Hello,

We sell low-priced toys through retail chains, and they reopen the price every autumn. For next season we want a mini folding selfie quadcopter that stows inside its own hand controller, so that the set goes into a bag as one item. We expect 100,000 sets a year. It is a cheap product, so cost decides between any two ways that both work.

The aircraft must go in and out of the controller without tools and with nothing taken off it. Without whatever holds the phone, the controller may be 160 x 100 x 40 mm at most. The set with its batteries should stay under 220 g, and the aircraft under 35 g, because it will hit people.

It flies indoors and in calm air, for at least five minutes a charge and out to 30 m. It holds its height by itself and sends a live 640 x 480 picture to the phone. The player's phone, 55 to 80 mm wide and up to 10 mm thick, sits in view above the controls. One touch must stop all propellers.

Our freight papers cover one 3.7 V lithium cell in the aircraft, charged from any USB port. The controller runs on dry cells that every shop sells, behind a door that needs a screwdriver and keeps its screw. EN 71-1 and EN 62115 apply.

Children are rough. Allow for 10 N on a motor, pushing its arm past where it wants to stop, a 10 N thumb on the top edge of the phone, and a 30 N jerk on the wrist strap.

Our plant has a tool room, moulding, printing and packing halls and hand assembly lines. Nearby firms do metal pressing, springs, machining, rubber, foam, textiles and electronics.

Regards,
Purchasing

# The design

**What five minutes of flight asks for**

I plan on an aircraft of 29 g. Each of four rotors then lifts 0.07 N in hover. With 43 mm propellers the disc is 1,450 mm², the air goes down at about 4.5 m/s, and the ideal power is 0.32 W per rotor. I expect a motor torque of 0.29 mN m at about 21,000 rpm, or 0.64 W at the shaft.

A bought 6 x 15 mm coreless brushed motor for 3.7 V peaks at 0.8 mN m. It drives the propeller directly, on its own 0.8 mm shaft and bushes. A gear would add a shaft, two wheels and bearings to each arm for torque that is not needed. Full thrust should be about 50 g, 1.7 times the weight.

The cell is a 220 mAh pouch, 20 x 25 x 6 mm plus its protection board. With 80 % used and an estimated 1.7 A in hover, it lasts 0.176 / 1.7 h = 6.2 minutes. Full throttle draws about 4 A, 18 times the capacity per hour, and the cell is rated for 30.

**Why the arms fold**

The rotor axes stand 39.4 mm from the centre. On a rigid frame, with the blades turned crosswise, the tips still need a circle of 2 x √(39.4² + 21.5²) = 90 mm, or 92 mm with the width of the blades. In a controller 100 mm deep, that leaves 8 mm for the walls of case and well, so the dry cells would have to go elsewhere and the case would grow to its limit.

Folded, the blades need only a 67 mm circle. A rigid frame of the same proportions for that well would have 31 mm propellers. Ideal power goes with 1/diameter, so the motors' 1.4 A rises 1.39 times. With 0.3 A for the electronics, flight drops to 4.7 minutes.

So each arm turns about an upright pivot, 23.4 mm from the centre and 16 mm from its rotor. A swing of 107 degrees brings the 8.2 mm pod to within 0.4 mm of the body. All four arms fold the same way round. Folded in mirrored pairs, two pods would stand 4.8 mm apart between one pair of barrels, and they are 8.2 mm across.

**A pivot without bearings**

Each barrel turns between a lug of the upper shell and one of the lower shell, on moulded journals with 0.2 mm of play. One 1.4 x 8 screw clamps the shells together through each pivot. A spring finger on the lower shell clicks into a notch at each end. I estimate 13 mN m to leave the click, against 0.8 mN m of motor reaction.

Hard stops stand behind the clicks. At 10 N on the rotor axis they see 160 N mm. The arm's tooth meets its stop at a mean radius of 2.8 mm, so with 57 N, and bends at its root at about 19 MPa. The stop block on the upper shell is smaller, and is held along its top and along the screw post. By its top alone it would see about 65 MPa, too much for ABS. The post's share must be worked out before release, or the block made larger, and then tested.

The arm is hollow, since two motor leads run through it. A one-piece arm would need cores that cross inside it, so it is split level at 14.5 mm height, as the shells are. The upper half is ABS. The lower half is PP, because its loop springs over a nub on the upper half.

The leads wind half round the screw boss and leave in a groove of the lower lug, under the barrel's rim.

**A well with a step**

Folded, the lugs reach a radius of 28.9 mm and the blades, turned by hand to lie along the rim, 33.2 mm. The well is therefore 35 mm in radius at the top and 29.3 mm in the pit. Under the step there is room for the cells: with a wall of 1.4 mm, a full-width well would reach 36.4 mm from its axis, and the cells begin at 33.7 mm.

The belly rests on the pit floor and the feet pass through holes. The hubs end 0.3 mm under the clear lid.

The controller's load is only about 30 mA, so two AAA cells in line are enough. AA cells would add 23 g and make the case deeper. The door hangs on two tongues and an M2 screw, which a nylon washer keeps in the door.

**Phone, thumb and strap**

The phone holder leans back 34 degrees and plugs into the rear wall. A spring of 0.55 mm wire pushes the upper jaw down with about 2.3 N closed and 7.9 N fully open.

With an 80 mm phone, a 10 N thumb puts about 950 N mm on the two tenons at the wall. They are 9 mm deep and about 2.8 mm thick, so 950 / (2 x 2.8 x 9² / 6) = 13 MPa. Latches only keep the holder in, and are pinched to free it for packing.

The strap loops round a 3.8 mm post. Standing alone, the post would see 30 N on a 15 mm lever, or 87 MPa, and ABS would break. A rib ties it to the wall up to 2.7 mm below the strap's middle, which leaves 19 MPa.

**Making 100,000 sets**

At this volume the plastic pieces are injection moulded. Nearly all part in one direction without slides, so most walls have 1 to 2 degrees of draft and most ribs 0.6. Only the lower housing and the clamp slide need side cores.

- Shells, housings, keys and knobs are ABS.
- The propellers are PP, which bends in a crash.
- The lid is PC, for clarity and for its snap-in hinge.
- The feet are silicone, pressed in a mould.
- The cell contacts are stamped brass, the springs are coiled, and the foam pads are die cut.

Bought in are motors, camera, Wi-Fi module, cells, stick modules, switches, strap and screws.

**Boards and wires**

The flight board carries the inertial sensor, a barometer under foam for holding height, the radio, and a MOSFET for each motor. The motors take their current straight from the cell. The small slide switch only works a MOSFET for the electronics.

The Wi-Fi module stands on the board by eight pins. Air enters beside the cell and leaves at the back of the dome. The eight motor leads and three cell leads rise through notches in the board's rim and are soldered from above, which saves plugs. The USB lead is bought, lies loose in the box and has the charger in its plug.

In the controller, one board cut away round the well carries the stick modules and the key switches. The middle key on the right stops all motors.

**Order of assembly and repair**

Upper half, motor, foot and cover make up each arm. Cell, camera, bezel and switch knob go into the lower shell, then the arms onto their journals, then the flight board. Every lead is soldered before the upper shell closes, and nothing is tied to that shell. The propellers go on last.

In the controller, the keys and power switch are staked into the upper housing before it closes. A propeller is changed by hand, a motor only with a soldering iron.

**Check against the brief**

- Controller size: met, 141 x 84 x 35.3 mm over the lid's ridges.
- Mass: met by estimate, 29 g and 185 g.
- Stowing complete and without tools: fits as drawn, once the blades are turned to lie along the rim, with only 0.1 mm between the pods' ends and the rims of the foot holes, 0.2 mm beside the lower lugs and 0.3 mm over the hubs. Moulding tolerances are still to be added up; if they exceed that, the holes or the well must grow.
- Five minutes: 6.2 estimated, to be tested.
- 30 m, picture, height hold and one-touch stop: provided for, to be tested.
- Phones: met. The jaws open from 52.8 to 84.7 mm, and the hook has room for 13 mm of thickness.
- 10 N on an arm: not shown, to be worked out and tested, for the stop block.
- Thumb on the phone: 13 MPa in the tenons with the thumb midway along the phone; the twist from a thumb at the phone's end is to be worked out, and the jaw and its guides are to be tested.
- Strap: 19 MPa in the post; the jerk is to be tested.
- One 3.7 V cell, dry cells and captive door screw: met.
- USB charging: provided for by the loose lead, to be tested.
- EN 71-1 and EN 62115: to be tested; whether the blades may go unguarded must be settled first.
- Price: not costed.

Some weak spots stay open. The lid's plain snaps can open in a fall on the face, and need deeper catches if a drop test shows it. With a phone fitted, the controller must be held, as it tips over on a table; I have yet to ask the buyer about that. The blades are 0.85 mm thick so that they fill in the mould, which costs some lift, so the flight test needs moulded ones. The clamp spring is highly stressed with the jaw wide open, at about 1,000 MPa; a wire grade that bears this must be chosen.

design.py (build123d, millimetres) builds the pieces and their assembly, and ends with product, the parts list, where each made piece names the folder of its shop programs. Its other words: bodies: what moves as one, the first standing still; joins: how the copies of a body hold; joints: a tree, each at 0 in the pose drawn; after: joints that move first; holds_by: the pair that keeps a setting, or hand, or load; loose: taken away before the rest moves; flexible: thin and springy; stops: copies that meet at the end of a range; followers: pushed along until they touch; springs: their two ends; cables: drawn only; order: each copy with the way it comes from, and how far; show: about six seconds of the product at work; set: formed after fitting; limbs: a latch, tab or flap that bends as part of its piece; yearly: how many are made in a year; spec: the ratings, loads, sizes and flows of such a product; turn: leaves its place by turning; drives: what moves each axis; tools: tool points with their payload; balances: it walks, flies, swims or balances. Part 1 of 3:

FILE: design.py
"""Folding pocket camera quadcopter, with the controller that it is stowed in."""
from functools import cache
from math import atan2, cos, degrees, hypot, radians, sin, sqrt

from build123d import *


DRAFT = 1.0
RIB_DRAFT = 0.6

# Aircraft: z = 0 under the feet, the lens looks along -y
SEAM = 14.5                        # shells, arms and pods all part at this height
BODY_R, BODY_LEAN = 19.7, 0.3
BELLY, BELLY_EDGE = 5.0, 3.0
RIM, CROWN, BAND = 23.4, 27.8, 0.45
BAND_EDGE = [(6.3, -20.5), (9.3, -1.0), (17.0, 13.5)]
SHELL = 0.95
ARM_ANGLES = (225, 315, 45, 135)   # front left, front right, rear right, rear left, seen from the front
PIVOT_R, ARM = 23.4, 16.0
FOLD = 107
LUG_D, LUG_NECK, LUG_GAP = 10.9, 8.2, 8.6
LUG_LOW, LUG_HIGH = (8.0, 9.6), (18.1, 19.6)
BARREL_D, END_PLAY, BARREL_SEAM = 10.7, 0.15, -38
BARREL_BORE, COVER_BORE, JOURNAL_PLAY = 7.4, 8.8, 0.2
SPIGOT, LOW_JOURNAL, JOURNAL_ARCS = 1.0, 2.4, ((3, 150), (195, 257))   # heights of the two journals, and the arcs of the lower one
BARREL_KEY = (150, 178, 1.2)       # from and to in degrees, and depth
POST_D, SMALL_PILOT, SMALL_CLEAR, SMALL_HEAD = 3.2, 1.1, 1.6, 3.0   # for 1.4 mm screws
PIVOT_SEAT, PIVOT_POST_END, PIVOT_SCREW = 9.5, 13.9, 8
POST_FOOT = (5.0, 1.5)             # diameter and height of the cone under each pivot's boss
CLICK_AT, CLICK_TOP, CLICK_LAND, CLICK_PRELOAD = -50, 17.95, 17.0, 0.09
CLICK_ROOT, CLICK_HEAD = (2.95, 3.65, 4.12, 2.1, 1.1), (3.02, 3.45, 4.05, 0.75, 0.15)   # back, shoulder and ridge from the axis, half widths of back and ridge
TOOTH_AT, TOOTH_SPAN, TOOTH_R = 45, 42, 2.05
BARREL_WINDOW = (118, 136, 10.8, 16.9)   # from and to, in degrees round the barrel and in height
LEAD_GROOVE = (2.6, 1.7, 8.85)     # start from the axis, width, floor
BAR_W, BAR_H, BAR_WALL = 4.9, 6.6, 1.05
POD_D, POD_TOP_D, POD_TOP = 8.2, 8.0, 26.2
POD_CONE, POD_END, POD_END_D, POD_FLOOR = 8.8, 4.4, 4.6, 5.6
WINDOW_W, WINDOW_Z = 3.3, 21.3
DUCT_W, DUCT_OUT, DUCT_Z = 3.3, 5.3, 6.4
LOOP_W, LOOP_T, LOOP_Z, LOOP_EYE = 5.4, 0.8, (11.9, 16.9), 3.0
LOOP_ROOT, TONGUE_SPAN = 12.6, 102
NUB_SPAN, NUB, NUB_TOP = 30, 0.35, 15.5
EYE_TOP = NUB_TOP + 0.2            # room for the loop to click in, with the cover seated on the motor
MOTOR_D, MOTOR_L, MOTOR_TOP, SHAFT_D, SHAFT_L = 6.0, 15.0, 25.1, 0.8, 4.4   # 0615 coreless motor
FOOT_D, FOOT_NECK, FOOT_COLLAR = 3.6, 2.2, 2.9
HUB_D, HUB_H, HUB_Z, BLADE_Z = 3.9, 3.9, 26.6, 1.7
BLADE_EDGE, BLADE_CAMBER = 0.2, 0.06
BLADE_T = 0.85                     # between its fine edges a blade is thick enough to fill
AEROFOIL = [(-0.6, 0.82), (-0.2, 1.0), (0.3, 1.0), (0.7, 0.82), (0.93, 0.42)]   # place along the half chord, share of the thickness
BLADE = [(1.2, 2.7, 29), (3.0, 3.8, 28), (6.0, 5.6, 25), (10.0, 6.8, 20), (14.0, 7.0, 16), (18.0, 6.1, 13), (20.1, 4.6, 12), (21.1, 2.9, 12), (21.5, 1.2, 12)]   # radius, chord, twist
BLADE_ANGLES = (-43, 35, -32, 33)
BEZEL_D, BEZEL_FLANGE, BEZEL_Y, LENS_D = 7.8, 9.4, (-19.9, -18.0, -17.1), 4.5
CAMERA, CAMERA_Y = 6.0, (-18.8, -15.4, -13.2)
CELL, CELL_END, CELL_Y = (20.0, 25.0, 6.0), (17.0, 2.0, 4.5), 0.45   # 602025 pouch, and the protection board folded on its tab end
TAPE = (14.0, 10.0, 0.5)
FLIGHT_R, FLIGHT_T, FLIGHT_Z, FLIGHT_NOTCH = 17.5, 0.8, 17.0, (11.0, -11.8)
FLIGHT_SCREWS = [(-12.2, 3.2), (12.2, 3.2)]
FLIGHT_RESTS = [(-6.8, -14.9), (6.8, -14.9)]
LEAD_NOTCH, CELL_NOTCH, LEAD_RISE = (18.0, 1.6), (17.6, 2.4), 17.1   # notches in the rim of the board (centre, radius) and where the motor leads rise in them
MOTOR_PAD_R, MOTOR_PAD_SPREAD = 14.0, (-4.5, 4.5)   # degrees beside each pivot
CELL_PADS, SENSE_PAD = [(6.7, 14.4), (4.9, 12.7)], (0.6, 13.6)
AERIAL_PAD = (6.6, 10.0)
BARO_AT, BARO_FOAM = (7.0, -6.5), (5.0, 5.0, 3.0)
SOCKET, SOCKET_PITCH, SOCKET_MOUTH, SOCKET_PINS, SOCKET_AT = (5.5, 5.5, 3.5), 1.25, 19.4, 4.45, 106   # Molex PicoBlade 53048-0310, between a folded pod and the next barrel
MINI_SWITCH, MINI_LEVER, MINI_THROW = (2.6, 6.7, 1.4), (1.5, 1.3, 0.8), 1.5   # MSK-12C02: case, lever, travel
MINI_FACE, MINI_ANGLE = 16.3, 195  # between a folded pod and the next barrel
SLIDER_X, SLIDER_W, SLIDER_Z = (16.5, 18.25, 19.85, 21.0), (5.2, 3.0, 5.0), (13.6, FLIGHT_Z - 0.15)   # fork, stem and pad of the switch's knob
WIFI, WIFI_Z, WIFI_ROWS, WIFI_PITCH = (20.0, 15.0, 2.4), 21.4, [(-8.9, 1.4), (8.9, 1.4)], 1.27   # it stands on two rows of four pins
DOME_VENT, DOME_VENT_Y, BELLY_VENT, VENT_PITCH = (1.4, 3.6), 15.4, (4.2, 1.4), 2.4   # sizes, place and pitch of the slots

# Controller: z = 0 under it, the origin on the axis of the well
LENGTH, DEPTH, FACE, MIDDLE_Y = 141.0, 84.0, 34.0, -4.5
CORNER, EDGE, JOINT = 20.0, 5.0, 17.0
WALL, WELL_WALL, CASE_DRAFT = 1.8, 1.4, 1.5
FRONT, REAR = MIDDLE_Y - DEPTH / 2, MIDDLE_Y + DEPTH / 2
WELL_R, WELL_BACK, LEDGE, PIT_R, PIT_FLOOR, FOOT_HOLE = 35.0, 28.9, 26.0, 29.3, 8.0, 5.8
FOLDED = (PIVOT_R + ARM * cos(radians(FOLD)), ARM * sin(radians(FOLD)))
FOLDED_R, FOLDED_AT = hypot(*FOLDED), ARM_ANGLES[0] + degrees(atan2(FOLDED[1], FOLDED[0]))
SCOOP_R, SCOOP_Y, SCOOP = 7.5, -33.8, 3.3
HINGE_Y, HINGE_Z, HINGE_R, HINGE_HALF = 31.0, 33.0, 2.4, 11.0
EAR_W, EAR_R, EAR_PLAY, PIP_D, PIP = 4.7, 2.0, 0.15, 1.7, 0.85
CHEEK_T, CHEEK_ROOT, CHEEK_SLIT = 1.5, 23.5, 1.0   # the springy part of each ear
LID_R, LID_BACK, LID_T, LID_SKIRT, THUMB_TAB = 34.75, 28.2, 1.2, 32.3, (8.0, 2.2)
LID_OPEN = 129.5                   # it comes to lie on the clamp's hook, so that no push levers its ears
LID_TOP = HINGE_Z + EAR_R
CATCHES, CATCH_SPAN, CATCH_Z, CATCH = (-104, -76), 6, 27.3, 0.58   # angles round the lid
STICK_X, STICK_Y, STICK_SWING = 50.0, 17.5, 25
POCKET, POCKET_R, POCKET_Z, POCKET_HOLE = (23.0, 25.6), 7.0, 29.5, 20.8
DOME_R, DOME_WALL, DOME_SKIRT, DOME_RECESS, DOME_HEX = 12.5, 1.25, 2.4, 6.6, 3.2
DOME_RIM = sqrt(DOME_R**2 - (DOME_SKIRT + 0.9)**2)
GIMBAL, GIMBAL_H, GIMBAL_PIVOT, LEVER_D, LEVER_L = 13.2, 10.8, 7.3, 4.0, 9.3
KEYS_X, KEYS_Y, DISH_R, DISH = 50.0, -19.3, 12.3, 0.7
KEY_IN, KEY_OUT, KEY_GAP, KEY_MIDDLE, KEY_TOP = 5.0, 10.8, 3.0, 3.6, 35.0
KEY_LOW, KEY_FOOT, KEY_WEB, KEY_RING, KEY_PEG = 28.8, 30.0, 1.0, (14.4, 15.8), 1.6
STAKE_D, STAKE_H = 3.0, 0.7        # head of a peg
STAKE_LENGTH = STAKE_H * (STAKE_D / KEY_PEG)**2
TACT, TACT_R, TACT_THROW = 6.0, 8.6, 0.25   # 6 x 6 tactile switch
BOARD_Z, BOARD_T = 12.4, 1.6
BOARD_TOP = BOARD_Z + BOARD_T
STICK_Z = BOARD_TOP + GIMBAL_PIVOT
BOARD_HALF, BOARD_Y, BRIDGE = 66.0, (-31.7, 26.0), (30.7, 35.1)
BOARD_SCREWS = [(s * x, y) for s in (-1, 1) for x, y in ((38.0, -2.0), (59.5, -27.5))]
CASE_SCREWS = [(s * x, y) for s in (-1, 1) for x, y in ((30.0, 30.0), (63.4, -1.0), (30.5, -26.9))]
BOSS_D, PILOT, CLEAR, HEAD_BORE = 4.3, 1.6, 2.3, 4.2   # for 2 mm screws
LAMP_Y, LAMP_HOLE = 32.5, 1.4
SUPPLY_PADS = [(-38.0, -28.6), (-41.0, -28.6)]
RADIO_PAD, BUZZER_AT = (57.4, 4.2), (-49.0, 0.5)
DOOR_X, DOOR_H, DOOR_TAB, DOOR_TAB_H, DOOR_SCREW_X, DOOR_PLAY, NAIL_GAP = (-4.0, 47.0), 14.0, 58.6, 8.2, 53.0, 0.15, 0.7
DOOR_SEAT, DOOR_BOSS, DOOR_NUT_Y = FRONT + 1.8, FRONT + 3.6, FRONT + 4.8
DOOR_NUT, DOOR_WASHER = (2.0, 4.0, 1.6), (4.5, 0.5)   # ISO 4032 M2 (thread, flats, height) and a retaining washer
AAA_D, AAA_L, AAA_Y, AAA_PLUS = 10.3, 44.3, -38.9, 45.4   # IEC R03
CELL_SPRING = (4.0, 0.4, 6.0)      # outside, wire, fitted length; its end lies within the 4.3 mm flat of an IEC R03 minus pole
CONTACT_T, CONTACT_W, CONTACT_LEGS, CONTACT_TOP, END_WALL = 0.4, 7.0, (11.0, 6.0), 23.4, 1.8
AAA_MINUS = AAA_PLUS - 2 * AAA_L - CELL_SPRING[2]
POWER, POWER_LEVER, POWER_THROW, POWER_Y, POWER_Z = (8.6, 3.8, 3.6), (2.0, 1.5, 1.5), 2.0, -41.3, 27.7   # SS-12 slide switch: case, lever, travel
POWER_PITCH, POWER_TAG, POWER_TAG_BEND = 2.5, (0.6, 0.3), (0.7, 3.0)   # its three terminals: pitch, width and thickness, reach back and down
KNOB_W, KNOB_GRIP, KNOB_TOP = 4.0, (-33.2, -31.2), 32.0
KNOB_FLANGE, KNOB_Y, KNOB_Z = 10.0, (-39.15, -38.2, -36.75), (23.3, 24.45, 29.6)   # back of the fork and both faces of the flange; sole, foot and stem
STRAP_POST, STRAP_POST_D = (57.6, 30.8), 3.8
STRAP_W, STRAP_T = 5.0, 0.8
STRAP_WAY = [STRAP_POST, (63.0, 35.8), (70.0, 40.6), (82.0, 47.0), (94.0, 53.4)]

# Phone clamp: x across, y into its back, z up its slope from the nut
CLAMP_AT, CLAMP_LEAN, CLAMP_TRAVEL = (0, 57.5, 28.7), 34, 32
UPRIGHT_HALF, UPRIGHT_Y, UPRIGHT_Z = 20.2, (-1.3, 2.8, 4.6, 5.8), (-16.0, 47.5)
FLOOR_END, BACK_RIB = (17.4, 51.2), (15.4, 1.8, 4.0)   # half width and end of the floor behind the slide's head; place, width and height of two ribs
LIP_IN, LIP_Z = 16.6, (-6.4, 44.0)
SLIDE_HALF, SLIDE_T, SLIDE_Z, SLIDE_PLAY = 18.3, 2.6, (-5.6, 51.8), 0.2
SLIDE_RIB, SLIDE_SLOT = (11.4, 3.4, 0.8, -2.5), (3.8, 5.3, 44.2)
JAW_HALF, JAW_T, JAW_OUT, JAW_Z, JAW_CHEEK = 20.05, 2.1, 13.0, LIP_Z[0], (9.5, 2.5)
HEAD_HALF, HEAD_Z, HOOK_OUT, HOOK_T, HOOK_HALF, HOOK_Z = 16.5, (44.6, 49.2, 50.6), 16.0, 1.6, 17.8, 45.8   # HEAD_Z: start of the head, its underside, top of its ledges
PAD, PAD_R, HEAD_PAD = (40.0, 11.5, 2.0), 3.5, (32.0, 12.0, 1.0)
TENON_X, TENON_Z, TENON_END = (14.4, 17.4), (14.4, 23.4), 27.6   # in the controller's frame
LATCH_X, LATCH_TOP, LATCH_END, BARB = (18.6, UPRIGHT_HALF), 19.6, 32.6, 0.6
TROUGH_W, TROUGH_WALL, TROUGH_Z, CLAMP_SPRING = 8.6, 1.6, (-4.0, 47.9), (8.0, 0.55)
SHOE_W, SHOE_T, SHOE_Z = 12.4, 1.7, (-3.6, 2.6, 4.2)
SHOE_NUT, NUT_SEAT = (2.5, 5.0, 2.0), 1.3   # ISO 4032 M2.5: thread, flats, height
SPRING_Y = UPRIGHT_Y[1] + CLAMP_SPRING[0] / 2

AIRCRAFT_AT, AIRCRAFT_TURN = (5.0, -107.0), 16

LOW = (Align.CENTER, Align.CENTER, Align.MIN)
BACKWARD = Rot(-90, 0, 0)   # turns z into y


def polar(r, angle):
    return r * cos(radians(angle)), r * sin(radians(angle))


def drafted(sketch, z0, z1, angle=DRAFT):
    """The sketch standing on z0 and narrowing toward z1, which may lie above or below."""
    faces = [f if f.normal_at().Z > 0 else -f for f in sketch.faces()]
    solids = [Solid.extrude_taper(f, (0, 0, abs(z1 - z0)), angle) if angle else Solid.extrude(f, (0, 0, abs(z1 - z0))) for f in faces]
    return Part([(s if z1 > z0 else s.mirror(Plane.XY)).translate((0, 0, z0)) for s in solids])


def pins(places, d, z0, z1, angle=RIB_DRAFT):
    """Round posts or holes, d across at z0."""
    with BuildSketch() as plan:
        with Locations(*places):
            Circle(d / 2)
    return drafted(plan.sketch, z0, z1, angle)


def ribs(places, length, width, z0, z1, angle=RIB_DRAFT, turn=0):
    """Straight ribs or slots, length by width at z0."""
    with BuildSketch() as plan:
        with Locations(*places):
            Rectangle(length, width, rotation=turn)
    return drafted(plan.sketch, z0, z1, angle)


def deep(x, z, y0, y1, angle=DRAFT):
    """A block that stands on y0 and narrows toward y1."""
    return ribs([(sum(x) / 2, -sum(z) / 2)], abs(x[1] - x[0]), abs(z[1] - z[0]), y0, y1, angle).moved(BACKWARD)


def block(x, y, z):
    return Solid.make_box(abs(x[1] - x[0]), abs(y[1] - y[0]), abs(z[1] - z[0]), Plane((min(x), min(y), min(z))))


def rod(d, start, end):
    way = Vector(end) - Vector(start)
    return Solid.make_cylinder(d / 2, way.length, Plane(start, z_dir=way))


def turned(*points):
    """A body of revolution about z through (radius, z); a pair of points in brackets is an arc through the first to the second."""
    with BuildPart() as part:
        with BuildSketch(Plane.XZ):
            with BuildLine():
                last = points[0]
                for p in (*points[1:], points[0]):
                    ThreePointArc(last, *p) if isinstance(p, list) else Line(last, p)
                    last = p[1] if isinstance(p, list) else p
            make_face()
        revolve(axis=Axis.Z)
    return part.part


def sector(r0, r1, a0, a1, z0, z1, lean=0.0):
    """Part of a ring; at z1 it reaches lean further out."""
    with BuildPart() as part:
        with BuildSketch(Plane.XZ.rotated((0, 0, a0))):
            Polygon((r0, z0), (r1, z0), (r1 + lean, z1), (r0, z1), align=None)
        revolve(axis=Axis.Z, revolution_arc=a1 - a0)
    return part.part


# ---------------------------------------------------------------- aircraft

PIVOTS = [Rot(0, 0, a) * Pos(PIVOT_R, 0, 0) for a in ARM_ANGLES]
FLOOR = BELLY + SHELL
MOTOR_END = MOTOR_TOP - MOTOR_L
BARREL_Z = (LUG_LOW[1] + END_PLAY, LUG_HIGH[0] - END_PLAY)
SWITCH_Z = FLIGHT_Z - MINI_SWITCH[2] / 2
TOOTH_TOP = LUG_HIGH[0] - SPIGOT - 0.2
CELL_TAB_Y = CELL_Y + CELL[1] / 2 + CELL_END[1]


def dome(r, rim, crown, edge, start=SEAM):
    """The upper shell's drum with its bevelled rim and domed top."""
    top, rise = r - BODY_LEAN - edge, crown - rim
    sphere = (top**2 + rise**2) / (2 * rise)
    return turned((0, start), (r, start), (r - BODY_LEAN, rim - edge), (top, rim), [(top / 2, crown - sphere + sqrt(sphere**2 - top**2 / 4)), (0, crown)])


def bowl(r, bottom, edge, start=SEAM):
    with BuildPart() as part:
        add(turned((0, start), (r, start), (r - BODY_LEAN, bottom), (0, bottom)))
        fillet(part.edges().filter_by(GeomType.CIRCLE).sort_by(Axis.Z)[0], edge)
    return part.part


def lug(z0, z1):
    """A pivot lug about its own axis, with the neck that ties it to the wall."""
    with BuildSketch() as plan:
        Circle(LUG_D / 2)
        Polygon((-1.5, -LUG_NECK / 2), (-1.5, LUG_NECK / 2), (-6.5, LUG_NECK / 2), (-6.5, -LUG_NECK / 2), align=None)
    return drafted(plan.sketch, z0, z1, 0)


def shell_openings():
    """What both shells leave open at their seam: lens, arm pivots, charging socket and switch."""
    side, window = SOCKET[1] / 2 + 0.2, (SLIDER_W[1] + MINI_THROW) / 2
    with BuildPart() as part:
        add(rod(BEZEL_D + 0.15, (0, -BODY_R - 1, SEAM), (0, BEZEL_Y[1], SEAM)))
        with Locations(*PIVOTS):
            add(block((-7, -2.9), (-LUG_GAP / 2, LUG_GAP / 2), (LUG_LOW[1], LUG_HIGH[0])))
        add(block((BODY_R - 1.6, BODY_R + 1), (-side, side), (FLIGHT_Z - SOCKET[2] - 0.2, FLIGHT_Z + 0.2)).rotate(Axis.Z, SOCKET_AT))
        add(block((BODY_R - 1.6, BODY_R + 1), (-window, window), (SLIDER_Z[0] - 0.1, SLIDER_Z[1] + 0.15)).rotate(Axis.Z, MINI_ANGLE))
    return part.part


def lead_groove():
    """The motor leads leave each pivot in this groove of the lower lug, under the barrel's rim, so that no edge sweeps over them."""
    start, width, floor = LEAD_GROOVE
    return block((-start, -LUG_D / 2), (-width / 2, width / 2), (floor, LUG_LOW[1]))


@cache
def make_upper_shell():
    with BuildPart() as band:
        with BuildSketch():
            with BuildLine():
                edge = ThreePointArc(*BAND_EDGE)
                Polyline(BAND_EDGE[0], (0, BAND_EDGE[0][1]))
                Polyline(edge @ 1, (BAND_EDGE[2][0], BODY_R + 1), (0, BODY_R + 1))
                mirror(about=Plane.YZ)
            make_face()
        extrude(amount=CROWN + 2)
        add(dome(BODY_R - 0.06, RIM + BAND + 0.1, CROWN + BAND, 0.3), mode=Mode.INTERSECT)
    with BuildPart() as room:
        add(dome(BODY_R - SHELL, RIM - SHELL + 0.05, CROWN - SHELL, 0.3, SEAM - 0.1))
        # two pillars and two gussets carry each lug's load into wall and dome
        with Locations(*PIVOTS):
            add(ribs([(-4.95, s * (LUG_GAP / 2 + 0.4)) for s in (-1, 1)], 2.4, 2.6, CROWN, SEAM - 0.2), mode=Mode.SUBTRACT)
            add(ribs([(-5.7, s * (LUG_NECK / 2 - 0.9)) for s in (-1, 1)], 4.2, 1.5, CROWN, LUG_HIGH[0] + 0.6), mode=Mode.SUBTRACT)
    with BuildPart() as stop:
        with BuildSketch(Plane.XY.offset(LUG_HIGH[0])):
            Polygon((0, 0), polar(BARREL_D, 0), polar(BARREL_D, TOOTH_SPAN), align=None)
            Circle(BARREL_BORE / 2 - 0.2, mode=Mode.INTERSECT)
        extrude(amount=SEAM + 0.3 - LUG_HIGH[0], taper=RIB_DRAFT)
        extrude(stop.faces().sort_by(Axis.Z)[0], 0.4, taper=40)   # lead-in past the arm's tooth
    with BuildPart() as journal:
        # the journal is set off by half its play, away from where the click finger draws the barrel, so that the finger's preload isn't lost in it
        add(pins([polar(-JOURNAL_PLAY / 2, CLICK_AT)], BARREL_BORE - JOURNAL_PLAY, LUG_HIGH[0], LUG_HIGH[0] - SPIGOT, 0))
        chamfer(journal.edges().sort_by(Axis.Z)[0], 0.3)
        # the click finger's head stands in a gap of the journal; the arm's tooth runs under it, between two stop blocks
        add(sector(CLICK_HEAD[0] - 0.7, BARREL_D, CLICK_AT - 28, CLICK_AT + 28, SEAM, LUG_HIGH[0]), mode=Mode.SUBTRACT)
        for start in (TOOTH_AT - 1.5 * TOOTH_SPAN, TOOTH_AT + FOLD + TOOTH_SPAN / 2):
            add(stop.part.rotate(Axis.Z, start))
        add(pins([(0, 0)], POST_D + 0.15, LUG_HIGH[0] - SPIGOT, PIVOT_POST_END))
    with BuildPart() as part:
        add(dome(BODY_R, RIM, CROWN, 0.7))
        add(band.part)
        with Locations(*PIVOTS):
            add(lug(*LUG_HIGH))
        add(room.part, mode=Mode.SUBTRACT)
        add(shell_openings(), mode=Mode.SUBTRACT)
        with Locations(*PIVOTS):
            add(journal.part)
            add(pins([(0, 0)], SMALL_PILOT + 0.05, PIVOT_POST_END, PIVOT_SEAT + PIVOT_SCREW + 0.7), mode=Mode.SUBTRACT)
        # the warm air of the Wi-Fi module leaves by a row of slots at the back of the dome
        add(ribs([(k * VENT_PITCH, DOME_VENT_Y) for k in range(-2, 3)], *DOME_VENT, RIM - 2, CROWN, 0), mode=Mode.SUBTRACT)
    return part.part


def click_section(back, shoulder, ridge, half, flat, grow=0.0):
    """Corners of the click finger's section, its ridge toward +x."""
    side = [(back - grow, half + grow), (shoulder + grow, half + grow), (ridge + grow, flat + grow / 2)]
    return [(x, -y) for x, y in side] + side[::-1]


def click_finger():
    """The spring finger that stands in each barrel: a thin blade that tapers from a wide, blended root, so that it bends evenly."""
    back, shoulder, ridge, half, flat = CLICK_HEAD
    lead_in = (back, shoulder - 0.1, ridge - 0.3, half - 0.1, flat)
    with BuildPart() as part:
        for z, sizes in ((LUG_LOW[1], (*CLICK_ROOT, 0.25)), (LUG_LOW[1] + 0.35, CLICK_ROOT), (CLICK_LAND - 0.1, CLICK_HEAD), (CLICK_TOP - 0.25, CLICK_HEAD), (CLICK_TOP, lead_in)):
            with BuildSketch(Plane.XY.offset(z)):
                Polygon(*click_section(*sizes), align=None)
        loft(ruled=True)
    return part.part


@cache
def make_lower_shell():
    with BuildPart() as journal:   # deep enough to hold the arm upright until the upper shell is on
        r, top = (COVER_BORE - JOURNAL_PLAY) / 2, LUG_LOW[1] + LOW_JOURNAL
        for start, end in JOURNAL_ARCS:
            with BuildSketch(Plane.XZ.rotated((0, 0, start))):
                Polygon((r - SHELL - 0.05, LUG_LOW[1]), (r, LUG_LOW[1]), (r, top - 0.3), (r - 0.3, top), (r - SHELL, top), align=None)
            revolve(axis=Axis.Z, revolution_arc=end - start)
        add(click_finger().rotate(Axis.Z, CLICK_AT))
        # the screw's boss ends above the leads, which cannot get between it and the upper shell's post
        add(pins([(0, 0)], POST_D + 0.3, LUG_LOW[1], PIVOT_POST_END))
        # its conical foot keeps a full wall over the counterbore of the screw's head
        foot = LUG_LOW[1] + POST_FOOT[1]
        add(turned((0, LUG_LOW[1]), (POST_FOOT[0] / 2, LUG_LOW[1]), (POST_D / 2, foot), (0, foot)))
    with BuildPart() as fittings:
        add(pins(FLIGHT_SCREWS, POST_D + 0.3, BELLY + 0.5, FLIGHT_Z))
        add(pins(FLIGHT_RESTS, 1.7, BELLY + 0.5, FLIGHT_Z))
        add(pins(FLIGHT_SCREWS, SMALL_PILOT + 0.05, FLIGHT_Z, FLIGHT_Z - 4.2), mode=Mode.SUBTRACT)
        # cradle of the camera, which also backs the bezel's flange
        side, back = CAMERA / 2 + 0.6, CAMERA_Y[2] + 0.55
        add(ribs([(s * side, (BEZEL_Y[2] + back) / 2 + 0.25) for s in (-1, 1)], 1.05, back - BEZEL_Y[2] + 0.5, BELLY + 0.5, SEAM))
        add(ribs([(0, back)], 2 * side, 1.05, BELLY + 0.5, SEAM))
        # six low ribs locate the cell
        add(ribs([(s * (CELL[0] / 2 + 1.6), y) for s in (-1, 1) for y in (-9.6, 8)], 2.8, 0.95, BELLY + 0.5, FLOOR + 2.5))
        add(ribs([(s * 5, CELL_TAB_Y + 2.05) for s in (-1, 1)], 0.95, 3.6, BELLY + 0.5, FLOOR + 2.5))
        # four tongues centre the upper shell
        for a in (20, 90, 160, 340):
            add(ribs([polar(BODY_R - SHELL - 0.65, a)], 1.3, 1.1, BELLY + 0.5, SEAM + 1.2, turn=a))
            add(ribs([polar(BODY_R - SHELL - 0.3, a)], 1.2, 1.0, BELLY + 0.5, SEAM, 0.3, a))
        add(turned((0, BELLY + 0.4), (BODY_R - BELLY_EDGE - 0.3, BELLY + 0.4), (BODY_R - 1.5, BELLY + 1.2), (BODY_R - 0.6, BELLY + BELLY_EDGE), (BODY_R - 0.4, FLIGHT_Z), (0, FLIGHT_Z)), mode=Mode.INTERSECT)
    with BuildPart() as part:
        add(bowl(BODY_R, BELLY, BELLY_EDGE))
        with Locations(*PIVOTS):
            add(lug(*LUG_LOW))
        add(bowl(BODY_R - SHELL, FLOOR, BELLY_EDGE - SHELL, SEAM + 0.1), mode=Mode.SUBTRACT)
        add(shell_openings(), mode=Mode.SUBTRACT)
        add(fittings.part)
        with Locations(*PIVOTS):
            add(journal.part)
            add(pins([(0, 0)], SMALL_HEAD, LUG_LOW[0], PIVOT_SEAT, 0), mode=Mode.SUBTRACT)
            add(pins([(0, 0)], SMALL_CLEAR + 0.05, PIVOT_POST_END, PIVOT_SEAT), mode=Mode.SUBTRACT)
            add(lead_groove(), mode=Mode.SUBTRACT)
        # cool air comes in beside the cell
        add(ribs([(s * (CELL[0] / 2 + 2.4), -0.3 - k * VENT_PITCH) for s in (-1, 1) for k in range(4)], *BELLY_VENT, FLOOR + 0.5, BELLY - 1, DRAFT), mode=Mode.SUBTRACT)
    return part.part


def bar(wall, x0, x1):
    """The arm between barrel and pod, or the wire channel in it."""
    with BuildPart() as part:
        with BuildSketch(Plane.YZ.offset(x0)):
            with Locations((0, SEAM)):
                SlotOverall(BAR_H - 2 * wall, BAR_W - 2 * wall, rotation=90)
        extrude(amount=x1 - x0)
    return part.part


def barrel_cuts():
    """Window, upright seam and wire channel, which both halves of a barrel share."""
    with BuildPart() as part:
        add(sector(1, BARREL_D, *BARREL_WINDOW))
        add(ribs([polar(BARREL_D / 2 + 0.15, BARREL_SEAM)], 0.55, 0.55, LUG_LOW[1], LUG_HIGH[0], 0, BARREL_SEAM + 45))
        add(bar(BAR_WALL, 1, ARM - 1))
    return part.part


def click_track():
    """What the click finger needs of the upper barrel: room under the land, a notch at each end of the fold, and a hollow between them in which it rests unbent."""
    back, shoulder, ridge, half, flat = CLICK_HEAD
    opened, folded = CLICK_AT, CLICK_AT - FOLD
    with BuildPart() as part:
        add(sector(1, ridge + 0.25, folded - 22, opened + 22, CLICK_LAND, SEAM, 0.05))
        with BuildSketch(Plane.XY.offset(SEAM)):
            with BuildLine():
                hollow = ThreePointArc(*[polar(ridge + 0.1, a) for a in (opened - 27, opened - FOLD / 2, folded + 27)])
                Polyline(hollow @ 1, polar(shoulder, folded + 12), (0, 0), polar(shoulder, opened - 12), hollow @ 0)
            make_face()
            # each notch is narrower than the ridge, so that the finger presses in it
            with Locations(Rot(0, 0, opened), Rot(0, 0, folded)):
                Polygon(*click_section(back - 1, shoulder - CLICK_PRELOAD, ridge - CLICK_PRELOAD + 0.1, half, flat - 0.1), align=None)
        extrude(amount=BARREL_Z[1] - SEAM)
    return part.part


@cache
def make_arm():
    """Upper half of an arm: barrel, channel and motor sleeve. The pivot is the z axis."""
    with BuildPart() as sleeve:
        add(turned((0, SEAM), (POD_D / 2, SEAM), (POD_D / 2 - 0.08, WINDOW_Z), (POD_TOP_D / 2, POD_TOP - 0.5), (POD_TOP_D / 2 - 0.5, POD_TOP), (0, POD_TOP)))
        for a in range(45, 360, 90):
            with BuildSketch(Plane.YZ.rotated((0, 0, a)).offset(MOTOR_D / 2 - 0.6)) as window:
                Polygon((-WINDOW_W / 2, WINDOW_Z), (WINDOW_W / 2, WINDOW_Z), (WINDOW_W / 2 + 0.12, POD_TOP + 1), (-WINDOW_W / 2 - 0.12, POD_TOP + 1), align=None)
                fillet(window.vertices().group_by(Axis.Y)[0], 0.9)
            extrude(amount=2, mode=Mode.SUBTRACT)
        add(pins([(0, 0)], MOTOR_D - 0.08, MOTOR_TOP, POD_TOP, 0))
        # a tongue reaches down behind the cover's loop, and carries the ramped nub that the loop hooks over
        r = POD_D / 2
        add(sector(MOTOR_D / 2 + 0.2, r, 1 - TONGUE_SPAN / 2, TONGUE_SPAN / 2 - 1, LOOP_ROOT + 0.1, SEAM))
        with BuildSketch(Plane.XZ.rotated((0, 0, -NUB_SPAN / 2))):
            Polygon((r - 0.5, SEAM - 1), (r, SEAM - 1), (r + NUB, SEAM), (r + NUB, NUB_TOP), (r - 0.5, NUB_TOP), align=None)
        revolve(axis=Axis.Z, revolution_arc=NUB_SPAN)
    with BuildPart() as part:
        add(pins([(0, 0)], BARREL_D, SEAM, BARREL_Z[1]))
        add(bar(0, 2, ARM - 1))
        split(bisect_by=Plane.XY.offset(SEAM), keep=Keep.TOP)
        add(sleeve.part.translate((ARM, 0, 0)))
        add(pins([(0, 0)], BARREL_BORE + 0.1, SEAM, BARREL_Z[1], 0.8), mode=Mode.SUBTRACT)
        add(barrel_cuts(), mode=Mode.SUBTRACT)
        add(click_track(), mode=Mode.SUBTRACT)
        add(sector(TOOTH_R, BARREL_BORE / 2 + 0.3, TOOTH_AT - TOOTH_SPAN / 2, TOOTH_AT + TOOTH_SPAN / 2, SEAM, TOOTH_TOP))
        # a key, tight in a notch of the cover, clocks the two halves of the barrel and keeps them together
        with BuildPart() as key:
            add(sector(COVER_BORE / 2, BARREL_D / 2, BARREL_KEY[0] - 0.2, BARREL_KEY[1] + 0.2, SEAM + 0.1 - BARREL_KEY[2], SEAM))
            chamfer(key.faces().sort_by(Axis.Z)[0].edges().filter_by(GeomType.LINE), 0.3)
        add(turned((0, SEAM), (MOTOR_D / 2 + 0.2, SEAM), (MOTOR_D / 2 + 0.055, SEAM + 0.3), (MOTOR_D / 2 - 0.04, MOTOR_TOP), (1.4, MOTOR_TOP), (1.4, POD_TOP), (0, POD_TOP)).translate((ARM, 0, 0)), mode=Mode.SUBTRACT)
    return part.part


@cache
def make_arm_cover():
    """Lower half of an arm: barrel, channel, wire duct, pod end and latch loop."""
    with BuildPart() as loop:
        inside, outside = POD_D / 2 + 0.05, POD_D / 2 + 0.05 + LOOP_T
        add(turned((inside - 0.5, LOOP_Z[0]), (outside - 0.4, LOOP_Z[0]), (outside, LOOP_Z[0] + 0.5), (outside, LOOP_Z[1] - 0.2), (outside - 0.2, LOOP_Z[1]), (inside + NUB, LOOP_Z[1]), (inside, LOOP_Z[1] - 0.7), (inside, LOOP_ROOT), (inside - 0.5, LOOP_ROOT)))
        with BuildSketch(Plane.YZ):
            with Locations((0, (LOOP_Z[0] + LOOP_Z[1]) / 2 - 1)):
                RectangleRounded(LOOP_W, LOOP_Z[1] - LOOP_Z[0] + 2, 0.8)
            with Locations((0, EYE_TOP)):
                Rectangle(LOOP_EYE, 8, align=(Align.CENTER, Align.MAX), mode=Mode.SUBTRACT)
        extrude(amount=POD_D, mode=Mode.INTERSECT)
    with BuildPart() as part:
        add(pins([(0, 0)], BARREL_D, SEAM, BARREL_Z[0]))
        add(bar(0, 2, ARM - 1))
        split(bisect_by=Plane.XY.offset(SEAM), keep=Keep.BOTTOM)
        with Locations((ARM, 0, 0)):
            add(turned((0, SEAM), (POD_D / 2, SEAM), (POD_D / 2 - 0.08, POD_CONE), [(POD_D / 2 - 0.5, (POD_CONE + POD_END) / 2 - 0.1), (POD_END_D / 2, POD_END)], (0, POD_END)))
            add(ribs([(-DUCT_OUT / 2 - 0.4, 0)], DUCT_OUT - 0.6, DUCT_W + 0.2, SEAM - 1, DUCT_Z))
            # the wall is cut away for the arm's tongue, which leaves the loop's legs free to bend
            add(sector(1, POD_D, -TONGUE_SPAN / 2, TONGUE_SPAN / 2, LOOP_ROOT, SEAM), mode=Mode.SUBTRACT)
            add(loop.part)
        r = COVER_BORE / 2
        add(turned((0, BARREL_Z[0]), (r + 0.25, BARREL_Z[0]), (r, BARREL_Z[0] + 0.3), (r + 0.05, SEAM), (0, SEAM)), mode=Mode.SUBTRACT)
        add(barrel_cuts(), mode=Mode.SUBTRACT)
        add(sector(1, BARREL_D, *BARREL_KEY[:2], SEAM - BARREL_KEY[2], SEAM), mode=Mode.SUBTRACT)
        with Locations((ARM, 0, 0)):
            # motor seat and ledge, room for the leads, hole for the foot
            add(turned((0, SEAM), (MOTOR_D / 2 + 0.2, SEAM), (MOTOR_D / 2 + 0.06, SEAM - 0.3), (MOTOR_D / 2 - 0.04, MOTOR_END), (2.4, MOTOR_END), (2.3, DUCT_Z + 1), (1.6, POD_FLOOR), (FOOT_NECK / 2, POD_FLOOR), (FOOT_NECK / 2, POD_END), (0, POD_END)), mode=Mode.SUBTRACT)
            add(ribs([(-DUCT_OUT / 2, 0)], DUCT_OUT - 2 * SHELL + 0.2, DUCT_W - 2 * SHELL + 0.1, SEAM, DUCT_Z + SHELL), mode=Mode.SUBTRACT)
    return part.part


@cache
def make_foot():
    r, neck, collar = FOOT_D / 2, FOOT_NECK / 2, FOOT_COLLAR / 2
    with BuildPart() as part:
        add(turned((0, 0), (r - 0.15, 0), (r, POD_END), (neck, POD_END), (neck, POD_FLOOR), (collar, POD_FLOOR), (collar, POD_FLOOR + 0.3), (neck - 0.2, POD_FLOOR + 1.1), (0, POD_FLOOR + 1.1)))
        fillet(part.edges().filter_by(GeomType.CIRCLE).sort_by(Axis.Z)[0], 1.0)
    return part.part


def blade_plane(r, twist):
    """Where a blade's section lies: x along the chord toward the leading edge."""
    return Plane((r, 0, BLADE_Z), x_dir=(0, cos(radians(twist)), sin(radians(twist))), z_dir=(1, 0, 0))


@cache
def make_propeller_ccw():
    with BuildPart() as blade:
        for r, chord, twist in BLADE:
            c, camber, thick = chord / 2, BLADE_CAMBER * chord, min(BLADE_T, 0.3 * chord)
            upper, lower = ([(-c, s * BLADE_EDGE / 2), *((u * c, camber * (1 - u**2) + s * share * thick / 2) for u, share in AEROFOIL)] for s in (1, -1))
            with BuildSketch(blade_plane(r, twist)):
                with BuildLine():
                    Spline(*upper, (c, 0), *lower[::-1])
                    Line(lower[0], upper[0])
                make_face()
        loft()
    with BuildPart() as part:
        r, bore = HUB_D / 2, MOTOR_TOP + SHAFT_L - HUB_Z
        add(turned((0, 0), (r, 0), (r, HUB_H - 1.3), [(r - 0.55, HUB_H - 0.35), (0.5, HUB_H)], (0, HUB_H)))
        with PolarLocations(0, 2):
            add(blade.part)
        # the trade's push fit on a 0.8 mm shaft
        add(turned((0, 0), (SHAFT_D / 2 + 0.25, 0), (SHAFT_D / 2 - 0.02, 0.3), (SHAFT_D / 2 - 0.02, bore), (0, bore)), mode=Mode.SUBTRACT)
    return part.part


@cache
def make_propeller_cw():
    with BuildPart() as part:
        add(make_propeller_ccw())
        mirror(about=Plane.XZ, mode=Mode.REPLACE)
    return part.part


@cache
def make_bezel():
    """About z, its face at z = 0 and the camera above."""
    neck, back, seat = (y - BEZEL_Y[0] for y in (*BEZEL_Y[1:], CAMERA_Y[0]))
    with BuildPart() as part:
        add(turned((0.7, 0.3), (1.1, 0), [(2.5, 0.1), (BEZEL_D / 2, 0.35)], (BEZEL_D / 2, neck), (BEZEL_FLANGE / 2, neck), (BEZEL_FLANGE / 2, back),
                   (LENS_D / 2 + 0.3, back), (LENS_D / 2 + 0.05, back - 0.3), (LENS_D / 2 + 0.05, seat), (0.7, seat)))
    return part.part


@cache
def make_camera():
    with BuildPart() as part:
        add(rod(LENS_D, (0, CAMERA_Y[0], 0), (0, CAMERA_Y[1], 0)))
        add(rod(1.3, (0, CAMERA_Y[0] - 0.7, 0), (0, CAMERA_Y[0], 0)))
        add(block((-CAMERA / 2, CAMERA / 2), CAMERA_Y[1:], (-CAMERA / 2, CAMERA / 2)))
    return part.part


@cache
def make_motor_can():
    with BuildPart() as part:
        Cylinder(MOTOR_D / 2, MOTOR_L, align=LOW)
        chamfer(part.edges().filter_by(GeomType.CIRCLE).sort_by(Axis.Z)[-1], 0.2)
        add(rod(2.2, (0, 0, MOTOR_L), (0, 0, MOTOR_L + 0.5)))
        add(rod(SHAFT_D + 0.04, (0, 0, 1.5), (0, 0, MOTOR_L + 1)), mode=Mode.SUBTRACT)
        add(rod(5.2, (0, 0, 3), (0, 0, MOTOR_L - 1.5)), mode=Mode.SUBTRACT)
    return part.part


@cache
def make_motor_rotor():
    with BuildPart() as part:
        add(rod(SHAFT_D, (0, 0, 1.55), (0, 0, MOTOR_L + SHAFT_L)))
        add(rod(4.9, (0, 0, 3.1), (0, 0, MOTOR_L - 1.6)))
    return part.part


def slab(size, corner):
    with BuildPart() as part:
        with BuildSketch():
            RectangleRounded(size[0], size[1], corner)
        extrude(amount=size[2])
    return part.part


@cache
def make_cell():
    with BuildPart() as part:
        Box(*CELL, align=LOW)
        fillet(part.edges().filter_by(Axis.Y), 1.5)
        with Locations((0, CELL[1] / 2, 0)):
            Box(*CELL_END, align=(Align.CENTER, Align.MIN, Align.MIN))
    return part.part


@cache
def make_tape():
    return slab(TAPE, 1.0)


@cache
def make_baro_foam():
    return slab(BARO_FOAM, 0.8)


@cache
def make_wifi_module():
    with BuildPart() as part:
        add(slab((WIFI[0], WIFI[1], 0.8), 1.5))
        add(slab((WIFI[0] - 5, WIFI[1] - 4.5, WIFI[2]), 0.5).translate((0, 1.5, 0)))
        add(block((-3.5, 3.5), (0.4 - WIFI[1] / 2, 3 - WIFI[1] / 2), (0.8, 1.8)))   # socket for the camera's tail
        add(ribs(WIFI_ROWS, 1.5, 4 * WIFI_PITCH, 0, FLIGHT_Z + FLIGHT_T - WIFI_Z, 0))
    return part.part


@cache
def flight_outline():
    with BuildSketch() as plan:
        Circle(FLIGHT_R)
        with Locations((0, FLIGHT_NOTCH[1])):
            Rectangle(FLIGHT_NOTCH[0], 10, align=(Align.CENTER, Align.MAX), mode=Mode.SUBTRACT)
        fillet(plan.vertices().filter_by(lambda v: v.Y < -1), 1.0)
        # all leads come up through notches in the rim once the board is screwed down, and are soldered from above
        with PolarLocations(LEAD_NOTCH[0], 4, ARM_ANGLES[0]):
            Circle(LEAD_NOTCH[1], mode=Mode.SUBTRACT)
        with Locations((0, CELL_NOTCH[0])):
            Circle(CELL_NOTCH[1], mode=Mode.SUBTRACT)
    return plan.sketch


@cache
def make_flight_board():
    with BuildPart() as part:
        extrude(flight_outline(), FLIGHT_T)
        with Locations(*FLIGHT_SCREWS):
            Hole(SMALL_CLEAR / 2)
    return part.part


@cache
def make_charge_socket():
    """Hangs under the board, its mouth at x = 0, toward +x."""
    depth, width, height = SOCKET
    with BuildPart() as part:
        Box(*SOCKET, align=(Align.MAX, Align.CENTER, Align.MAX))
        add(block((-3.3, 0), (0.45 - width / 2, width / 2 - 0.45), (-0.5, 0.5 - height)), mode=Mode.SUBTRACT)
        add(block((-2.2, 0), (-0.6, 0.6), (-1, -height)), mode=Mode.SUBTRACT)   # key way
        for y in (-SOCKET_PITCH, 0, SOCKET_PITCH):
            add(rod(0.35, (-3.5, y, -1.4), (-0.9, y, -1.4)))
    return part.part


def switch_case(size, lever, throw):
    """A slide switch that works along y, its lever toward +x."""
    half = (lever[1] + throw) / 2 + 0.02
    with BuildPart() as part:
        Box(*size)
        add(block((0, size[0]), (-half, half), (-lever[2] / 2 - 0.03, lever[2] / 2 + 0.03)), mode=Mode.SUBTRACT)
    return part.part


def switch_lever(size, lever):
    with BuildPart() as part:
        add(block((0.03, size[0] / 2 + lever[0]), (-lever[1] / 2, lever[1] / 2), (-lever[2] / 2, lever[2] / 2)))
    return part.part


@cache
def make_mini_switch():
    return switch_case(MINI_SWITCH, MINI_LEVER, MINI_THROW)


@cache
def make_mini_lever():
    return switch_lever(MINI_SWITCH, MINI_LEVER)


@cache
def make_flight_knob():
    """Rides on the shell's wall, its fork round the switch's lever and its ribbed pad outside; x runs from the body's axis."""
    fork = MINI_LEVER[1] / 2 + 0.05
    with BuildPart() as part:
        for start, end, width in zip(SLIDER_X, SLIDER_X[1:], SLIDER_W):
            add(block((start, end), (-width / 2, width / 2), SLIDER_Z))
        add(pins([(SLIDER_X[-1] - 0.1, k * 1.7) for k in (-1, 0, 1)], 1.0, *SLIDER_Z, 0))
        with BuildSketch(Plane.YZ.offset(SLIDER_X[0])):
            floor, top = SWITCH_Z - MINI_LEVER[2], SLIDER_Z[1]
            Polygon((-fork, floor), (fork, floor), (fork, top - 0.3), (fork + 0.3, top), (-fork - 0.3, top), (-fork, top - 0.3), align=None)
        extrude(amount=MINI_LEVER[0], mode=Mode.SUBTRACT)
    return part.part


# ---------------------------------------------------------------- standard parts

def tapping_screw(d, length):
    """Pan-head screw for plastics, with a cross recess."""
    head, high = 1.9 * d, 0.83 * d
    with BuildPart() as part:
        add(turned((0, -length), (0.1 * d, -length), (d / 2, 0.8 * d - length), (d / 2, 0), (head / 2, 0), (head / 2, 0.55 * high), (0.35 * head, high), (0, high)))
        for turn in (0, 90):
            add(ribs([(0, 0)], 1.15 * d, 0.28 * d, high, 0.3 * high, 8, turn), mode=Mode.SUBTRACT)
    return part.part


@cache
def make_shoe_screw():
    with BuildPart() as part:   # ISO 4762 M2.5 x 5
        add(turned((0, -5), (1.0, -5), (1.25, -4.75), (1.25, 0), (2.25, 0), (2.25, 2.5), (0, 2.5)))
        with BuildSketch(Plane.XY.offset(2.5)):
            RegularPolygon(1.0, 6, major_radius=False)
        extrude(amount=-1.2, mode=Mode.SUBTRACT)
    return part.part


@cache
def make_door_screw():
    with BuildPart() as part:   # ISO 7045 M2 x 6
        add(turned((0, -6), (0.75, -6), (1.0, -5.75), (1.0, 0), (2.0, 0), (2.0, 0.65), [(1.75, 1.2), (1.2, 1.6)], (0, 1.6)))
        for turn in (0, 90):
            add(ribs([(0, 0)], 2.1, 0.55, 1.6, 0.5, 8, turn), mode=Mode.SUBTRACT)
    return part.part


@cache
def make_nut(thread, flats, height):
    r, corner = flats / 2, 0.58 * flats
    with BuildPart() as part:
        with BuildSketch():
            RegularPolygon(r, 6, major_radius=False, rotation=30)
            Circle(thread / 2, mode=Mode.SUBTRACT)
        extrude(amount=height)
        add(turned((0, 0), (r, 0), (corner, 0.3), (corner, height - 0.3), (r, height), (0, height)), mode=Mode.INTERSECT)
    return part.part


@cache
def make_door_washer():
    """Its bore is sprung over the screw's thread."""
    with BuildPart() as part:
        Cylinder(DOOR_WASHER[0] / 2, DOOR_WASHER[1], align=LOW)
        Hole(DOOR_NUT[0] / 2)
    return part.part


@cache
def make_aaa():
    r = AAA_D / 2
    with BuildPart() as part:
        add(turned((0, 0), (r - 0.4, 0), (r, 0.5), (r, AAA_L - 1.7), (r - 0.4, AAA_L - 1.2), (1.85, AAA_L - 1.2), (1.85, AAA_L), (0, AAA_L)))
    return part.part


def coil(outer, wire, length):
    with BuildPart() as part:
        with BuildSketch():
            Circle(outer / 2)
            Circle(outer / 2 - wire, mode=Mode.SUBTRACT)
        extrude(amount=length)
    return part.part


@cache
def make_cell_spring():
    return coil(*CELL_SPRING)


@cache
def make_clamp_spring():
    return coil(*CLAMP_SPRING, TROUGH_Z[1] - SHOE_Z[2])


# ---------------------------------------------------------------- controller

STICKS = [(-STICK_X, STICK_Y), (STICK_X, STICK_Y)]

CLUSTERS = [(-KEYS_X, KEYS_Y), (KEYS_X, KEYS_Y)]
KEY_SPOTS = [polar(TACT_R, a) for a in (0, 90, 180, 270)] + [(0, 0)]
TACTS = [(x + u, y + v) for x, y in CLUSTERS for u, v in KEY_SPOTS]
KEY_PEGS = [polar(sum(KEY_RING) / 2, a) for a in (55, 215, 305)]   # between the webs, so that the frame springs with every key
STAKES = [(x + u, y + v) for x, y in CLUSTERS for u, v in KEY_PEGS]
FOOT_HOLES = [polar(FOLDED_R, FOLDED_AT + a) for a in (0, 90, 180, 270)]
TENON_MIDDLE = sum(TENON_X) / 2
POWER_BOTTOM = POWER_Z - POWER[2] / 2
POWER_PEGS = [(s * (POWER[0] / 2 + 0.9), POWER_Y) for s in (-1, 1)]
KEY_PAD = KEY_FOOT + KEY_WEB + 0.3
SCOOP_AT = (0, SCOOP_Y, FACE + SCOOP_R - SCOOP)
STRAP_EXIT = Location((*STRAP_POST, 0), degrees(atan2(STRAP_WAY[1][1] - STRAP_POST[1], STRAP_WAY[1][0] - STRAP_POST[0])))   # x along the strap
CRADLES, TOP_RAILS = (-36, -14, 10, 36), ((-46, -14), (8, 44))


def case_half(inset, end):
    """The housing from its joint to the face or the bottom; with an inset, the room in it."""
    with BuildSketch() as plan:
        with Locations((0, MIDDLE_Y)):
            RectangleRounded(LENGTH - 2 * inset, DEPTH - 2 * inset, CORNER - inset)
    with BuildPart() as part:
        add(drafted(plan.sketch, JOINT, end + (inset if end < JOINT else -inset), CASE_DRAFT))
        fillet(part.faces().sort_by(Axis.Z)[0 if end < JOINT else -1].edges(), EDGE - inset)
    return part.part


def well_plan(r, back):
    with BuildSketch() as plan:
        Circle(r)
        with Locations((0, back)):
            Rectangle(3 * r, r, align=(Align.CENTER, Align.MIN), mode=Mode.SUBTRACT)
    return plan.sketch


def well(wall):
    """The stepped well that takes the folded aircraft, grown by wall."""
    with BuildPart() as part:
        add(turned((0, FACE), (WELL_R + wall, FACE), (WELL_R + wall - 0.15, LEDGE - wall), (PIT_R + wall + 0.5, LEDGE - wall), (PIT_R + wall, LEDGE - wall - 0.5),
                   (PIT_R + wall - 0.25, PIT_FLOOR - wall + 0.6), (PIT_R + wall - 0.85, PIT_FLOOR - wall), (0, PIT_FLOOR - wall)))
        split(bisect_by=Plane((0, WELL_BACK + wall, FACE), z_dir=(0, cos(radians(RIB_DRAFT)), -sin(radians(RIB_DRAFT)))), keep=Keep.BOTTOM)
    return part.part


def stick_pocket(wall):
    """The funnel round a stick dome, grown by wall."""
    with BuildPart() as part:
        with BuildSketch(Plane.XY.offset(FACE - wall / 2)):
            RectangleRounded(POCKET[0] + 2 * wall, POCKET[1] + 2 * wall, POCKET_R + wall)
        with BuildSketch(Plane.XY.offset(POCKET_Z - wall)):
            RectangleRounded(POCKET_HOLE + 2 * wall, POCKET_HOLE + 2 * wall, POCKET_HOLE / 2 + wall - 0.2)
        loft(ruled=True)
    return part.part


def key_shape(grow):
    """The outer key on +x, seen from above."""
    outer, inner, start = KEY_OUT + grow, KEY_IN - grow, (KEY_GAP / 2 - grow) * sqrt(2)
    with BuildSketch() as plan:
        Polygon((start, 0), (start + 20, -20), (start + 20, 20), align=None)
        with Locations(Rot(0, 0, 180)):
            Circle(outer, mode=Mode.INTERSECT)
            Circle(inner, mode=Mode.SUBTRACT)
        fillet(plan.vertices(), max(0.7 + grow, 0.3))
    return plan.sketch


def key_plan(grow):
    """The five keys of a cluster."""
    with BuildSketch() as plan:
        with PolarLocations(0, 4):
            add(key_shape(grow))
        Circle(KEY_MIDDLE + grow)
    return plan.sketch


def door_prism(grow, depth, end=DOOR_TAB):
    """The battery door's outline, from outside the front wall to depth behind it."""
    with BuildPart() as part:
        with BuildSketch(Plane.XZ.offset(1 - FRONT)):
            with Locations((sum(DOOR_X) / 2, JOINT)):
                RectangleRounded(DOOR_X[1] - DOOR_X[0] + 2 * grow, DOOR_H + 2 * grow, 1.0 + grow)
            with Locations((end - 10, JOINT)):
                SlotOverall(20 + 2 * grow, DOOR_TAB_H + 2 * grow)
        extrude(amount=-1 - depth)
    return part.part


def case_openings():
    """What both housings leave open at their joint: door, the clamp's tenons and latches, strap."""
    with BuildPart() as part:
        add(door_prism(DOOR_PLAY, DOOR_BOSS - FRONT))
        for s in (-1, 1):
            add(block((s * (TENON_X[0] - 0.05), s * (LATCH_X[1] + 0.05)), (REAR - WALL - 0.6, REAR + 1), (TENON_Z[0], LATCH_TOP + 0.15)))
            add(ribs([(s * TENON_MIDDLE, REAR - 0.7)], TENON_X[1] - TENON_X[0] + 0.1, 3.4, JOINT, TENON_Z[1] + 0.08, DRAFT))
        for s in (-1, 1):
            add(ribs([(5, 0)], 5.6, 4.0, JOINT, JOINT + s * (STRAP_W / 2 + 0.2), 2).moved(STRAP_EXIT))
    return part.part


def well_windows():
    """Where the power knob and the lid's catches pass through the wall of the well."""
    with BuildPart() as part:
        half = (KNOB_W + POWER_THROW) / 2 + 0.02   # its ends stop the knob, so that no thumb loads the switch's lever
        add(block((-half, half), (KNOB_Y[2], -WELL_R + 0.4), (KNOB_Z[1] - 0.4, KNOB_Z[2] + 0.15)))
        add(block((-half, half), (KNOB_Y[2], KNOB_GRIP[1] + 0.2), (KNOB_Z[1] - 0.4, LEDGE)))
        for a in CATCHES:
            add(sector(WELL_R - 0.2, WELL_R + WELL_WALL + 0.3, a - CATCH_SPAN / 2 - 1, a + CATCH_SPAN / 2 + 1, LEDGE - 2, CATCH_Z + 0.18))
    return part.part


def ear_pockets(wall):
    """Room for the lid's ears, grown by wall."""
    return Part([block((s * (HINGE_HALF - wall), s * (HINGE_HALF + EAR_W + 2 * EAR_PLAY + wall)), (WELL_BACK - 1, HINGE_Y + EAR_R + 1.4 + wall), (HINGE_Z - EAR_R - 0.1 - wall, FACE + 3)) for s in (-1, 1)])
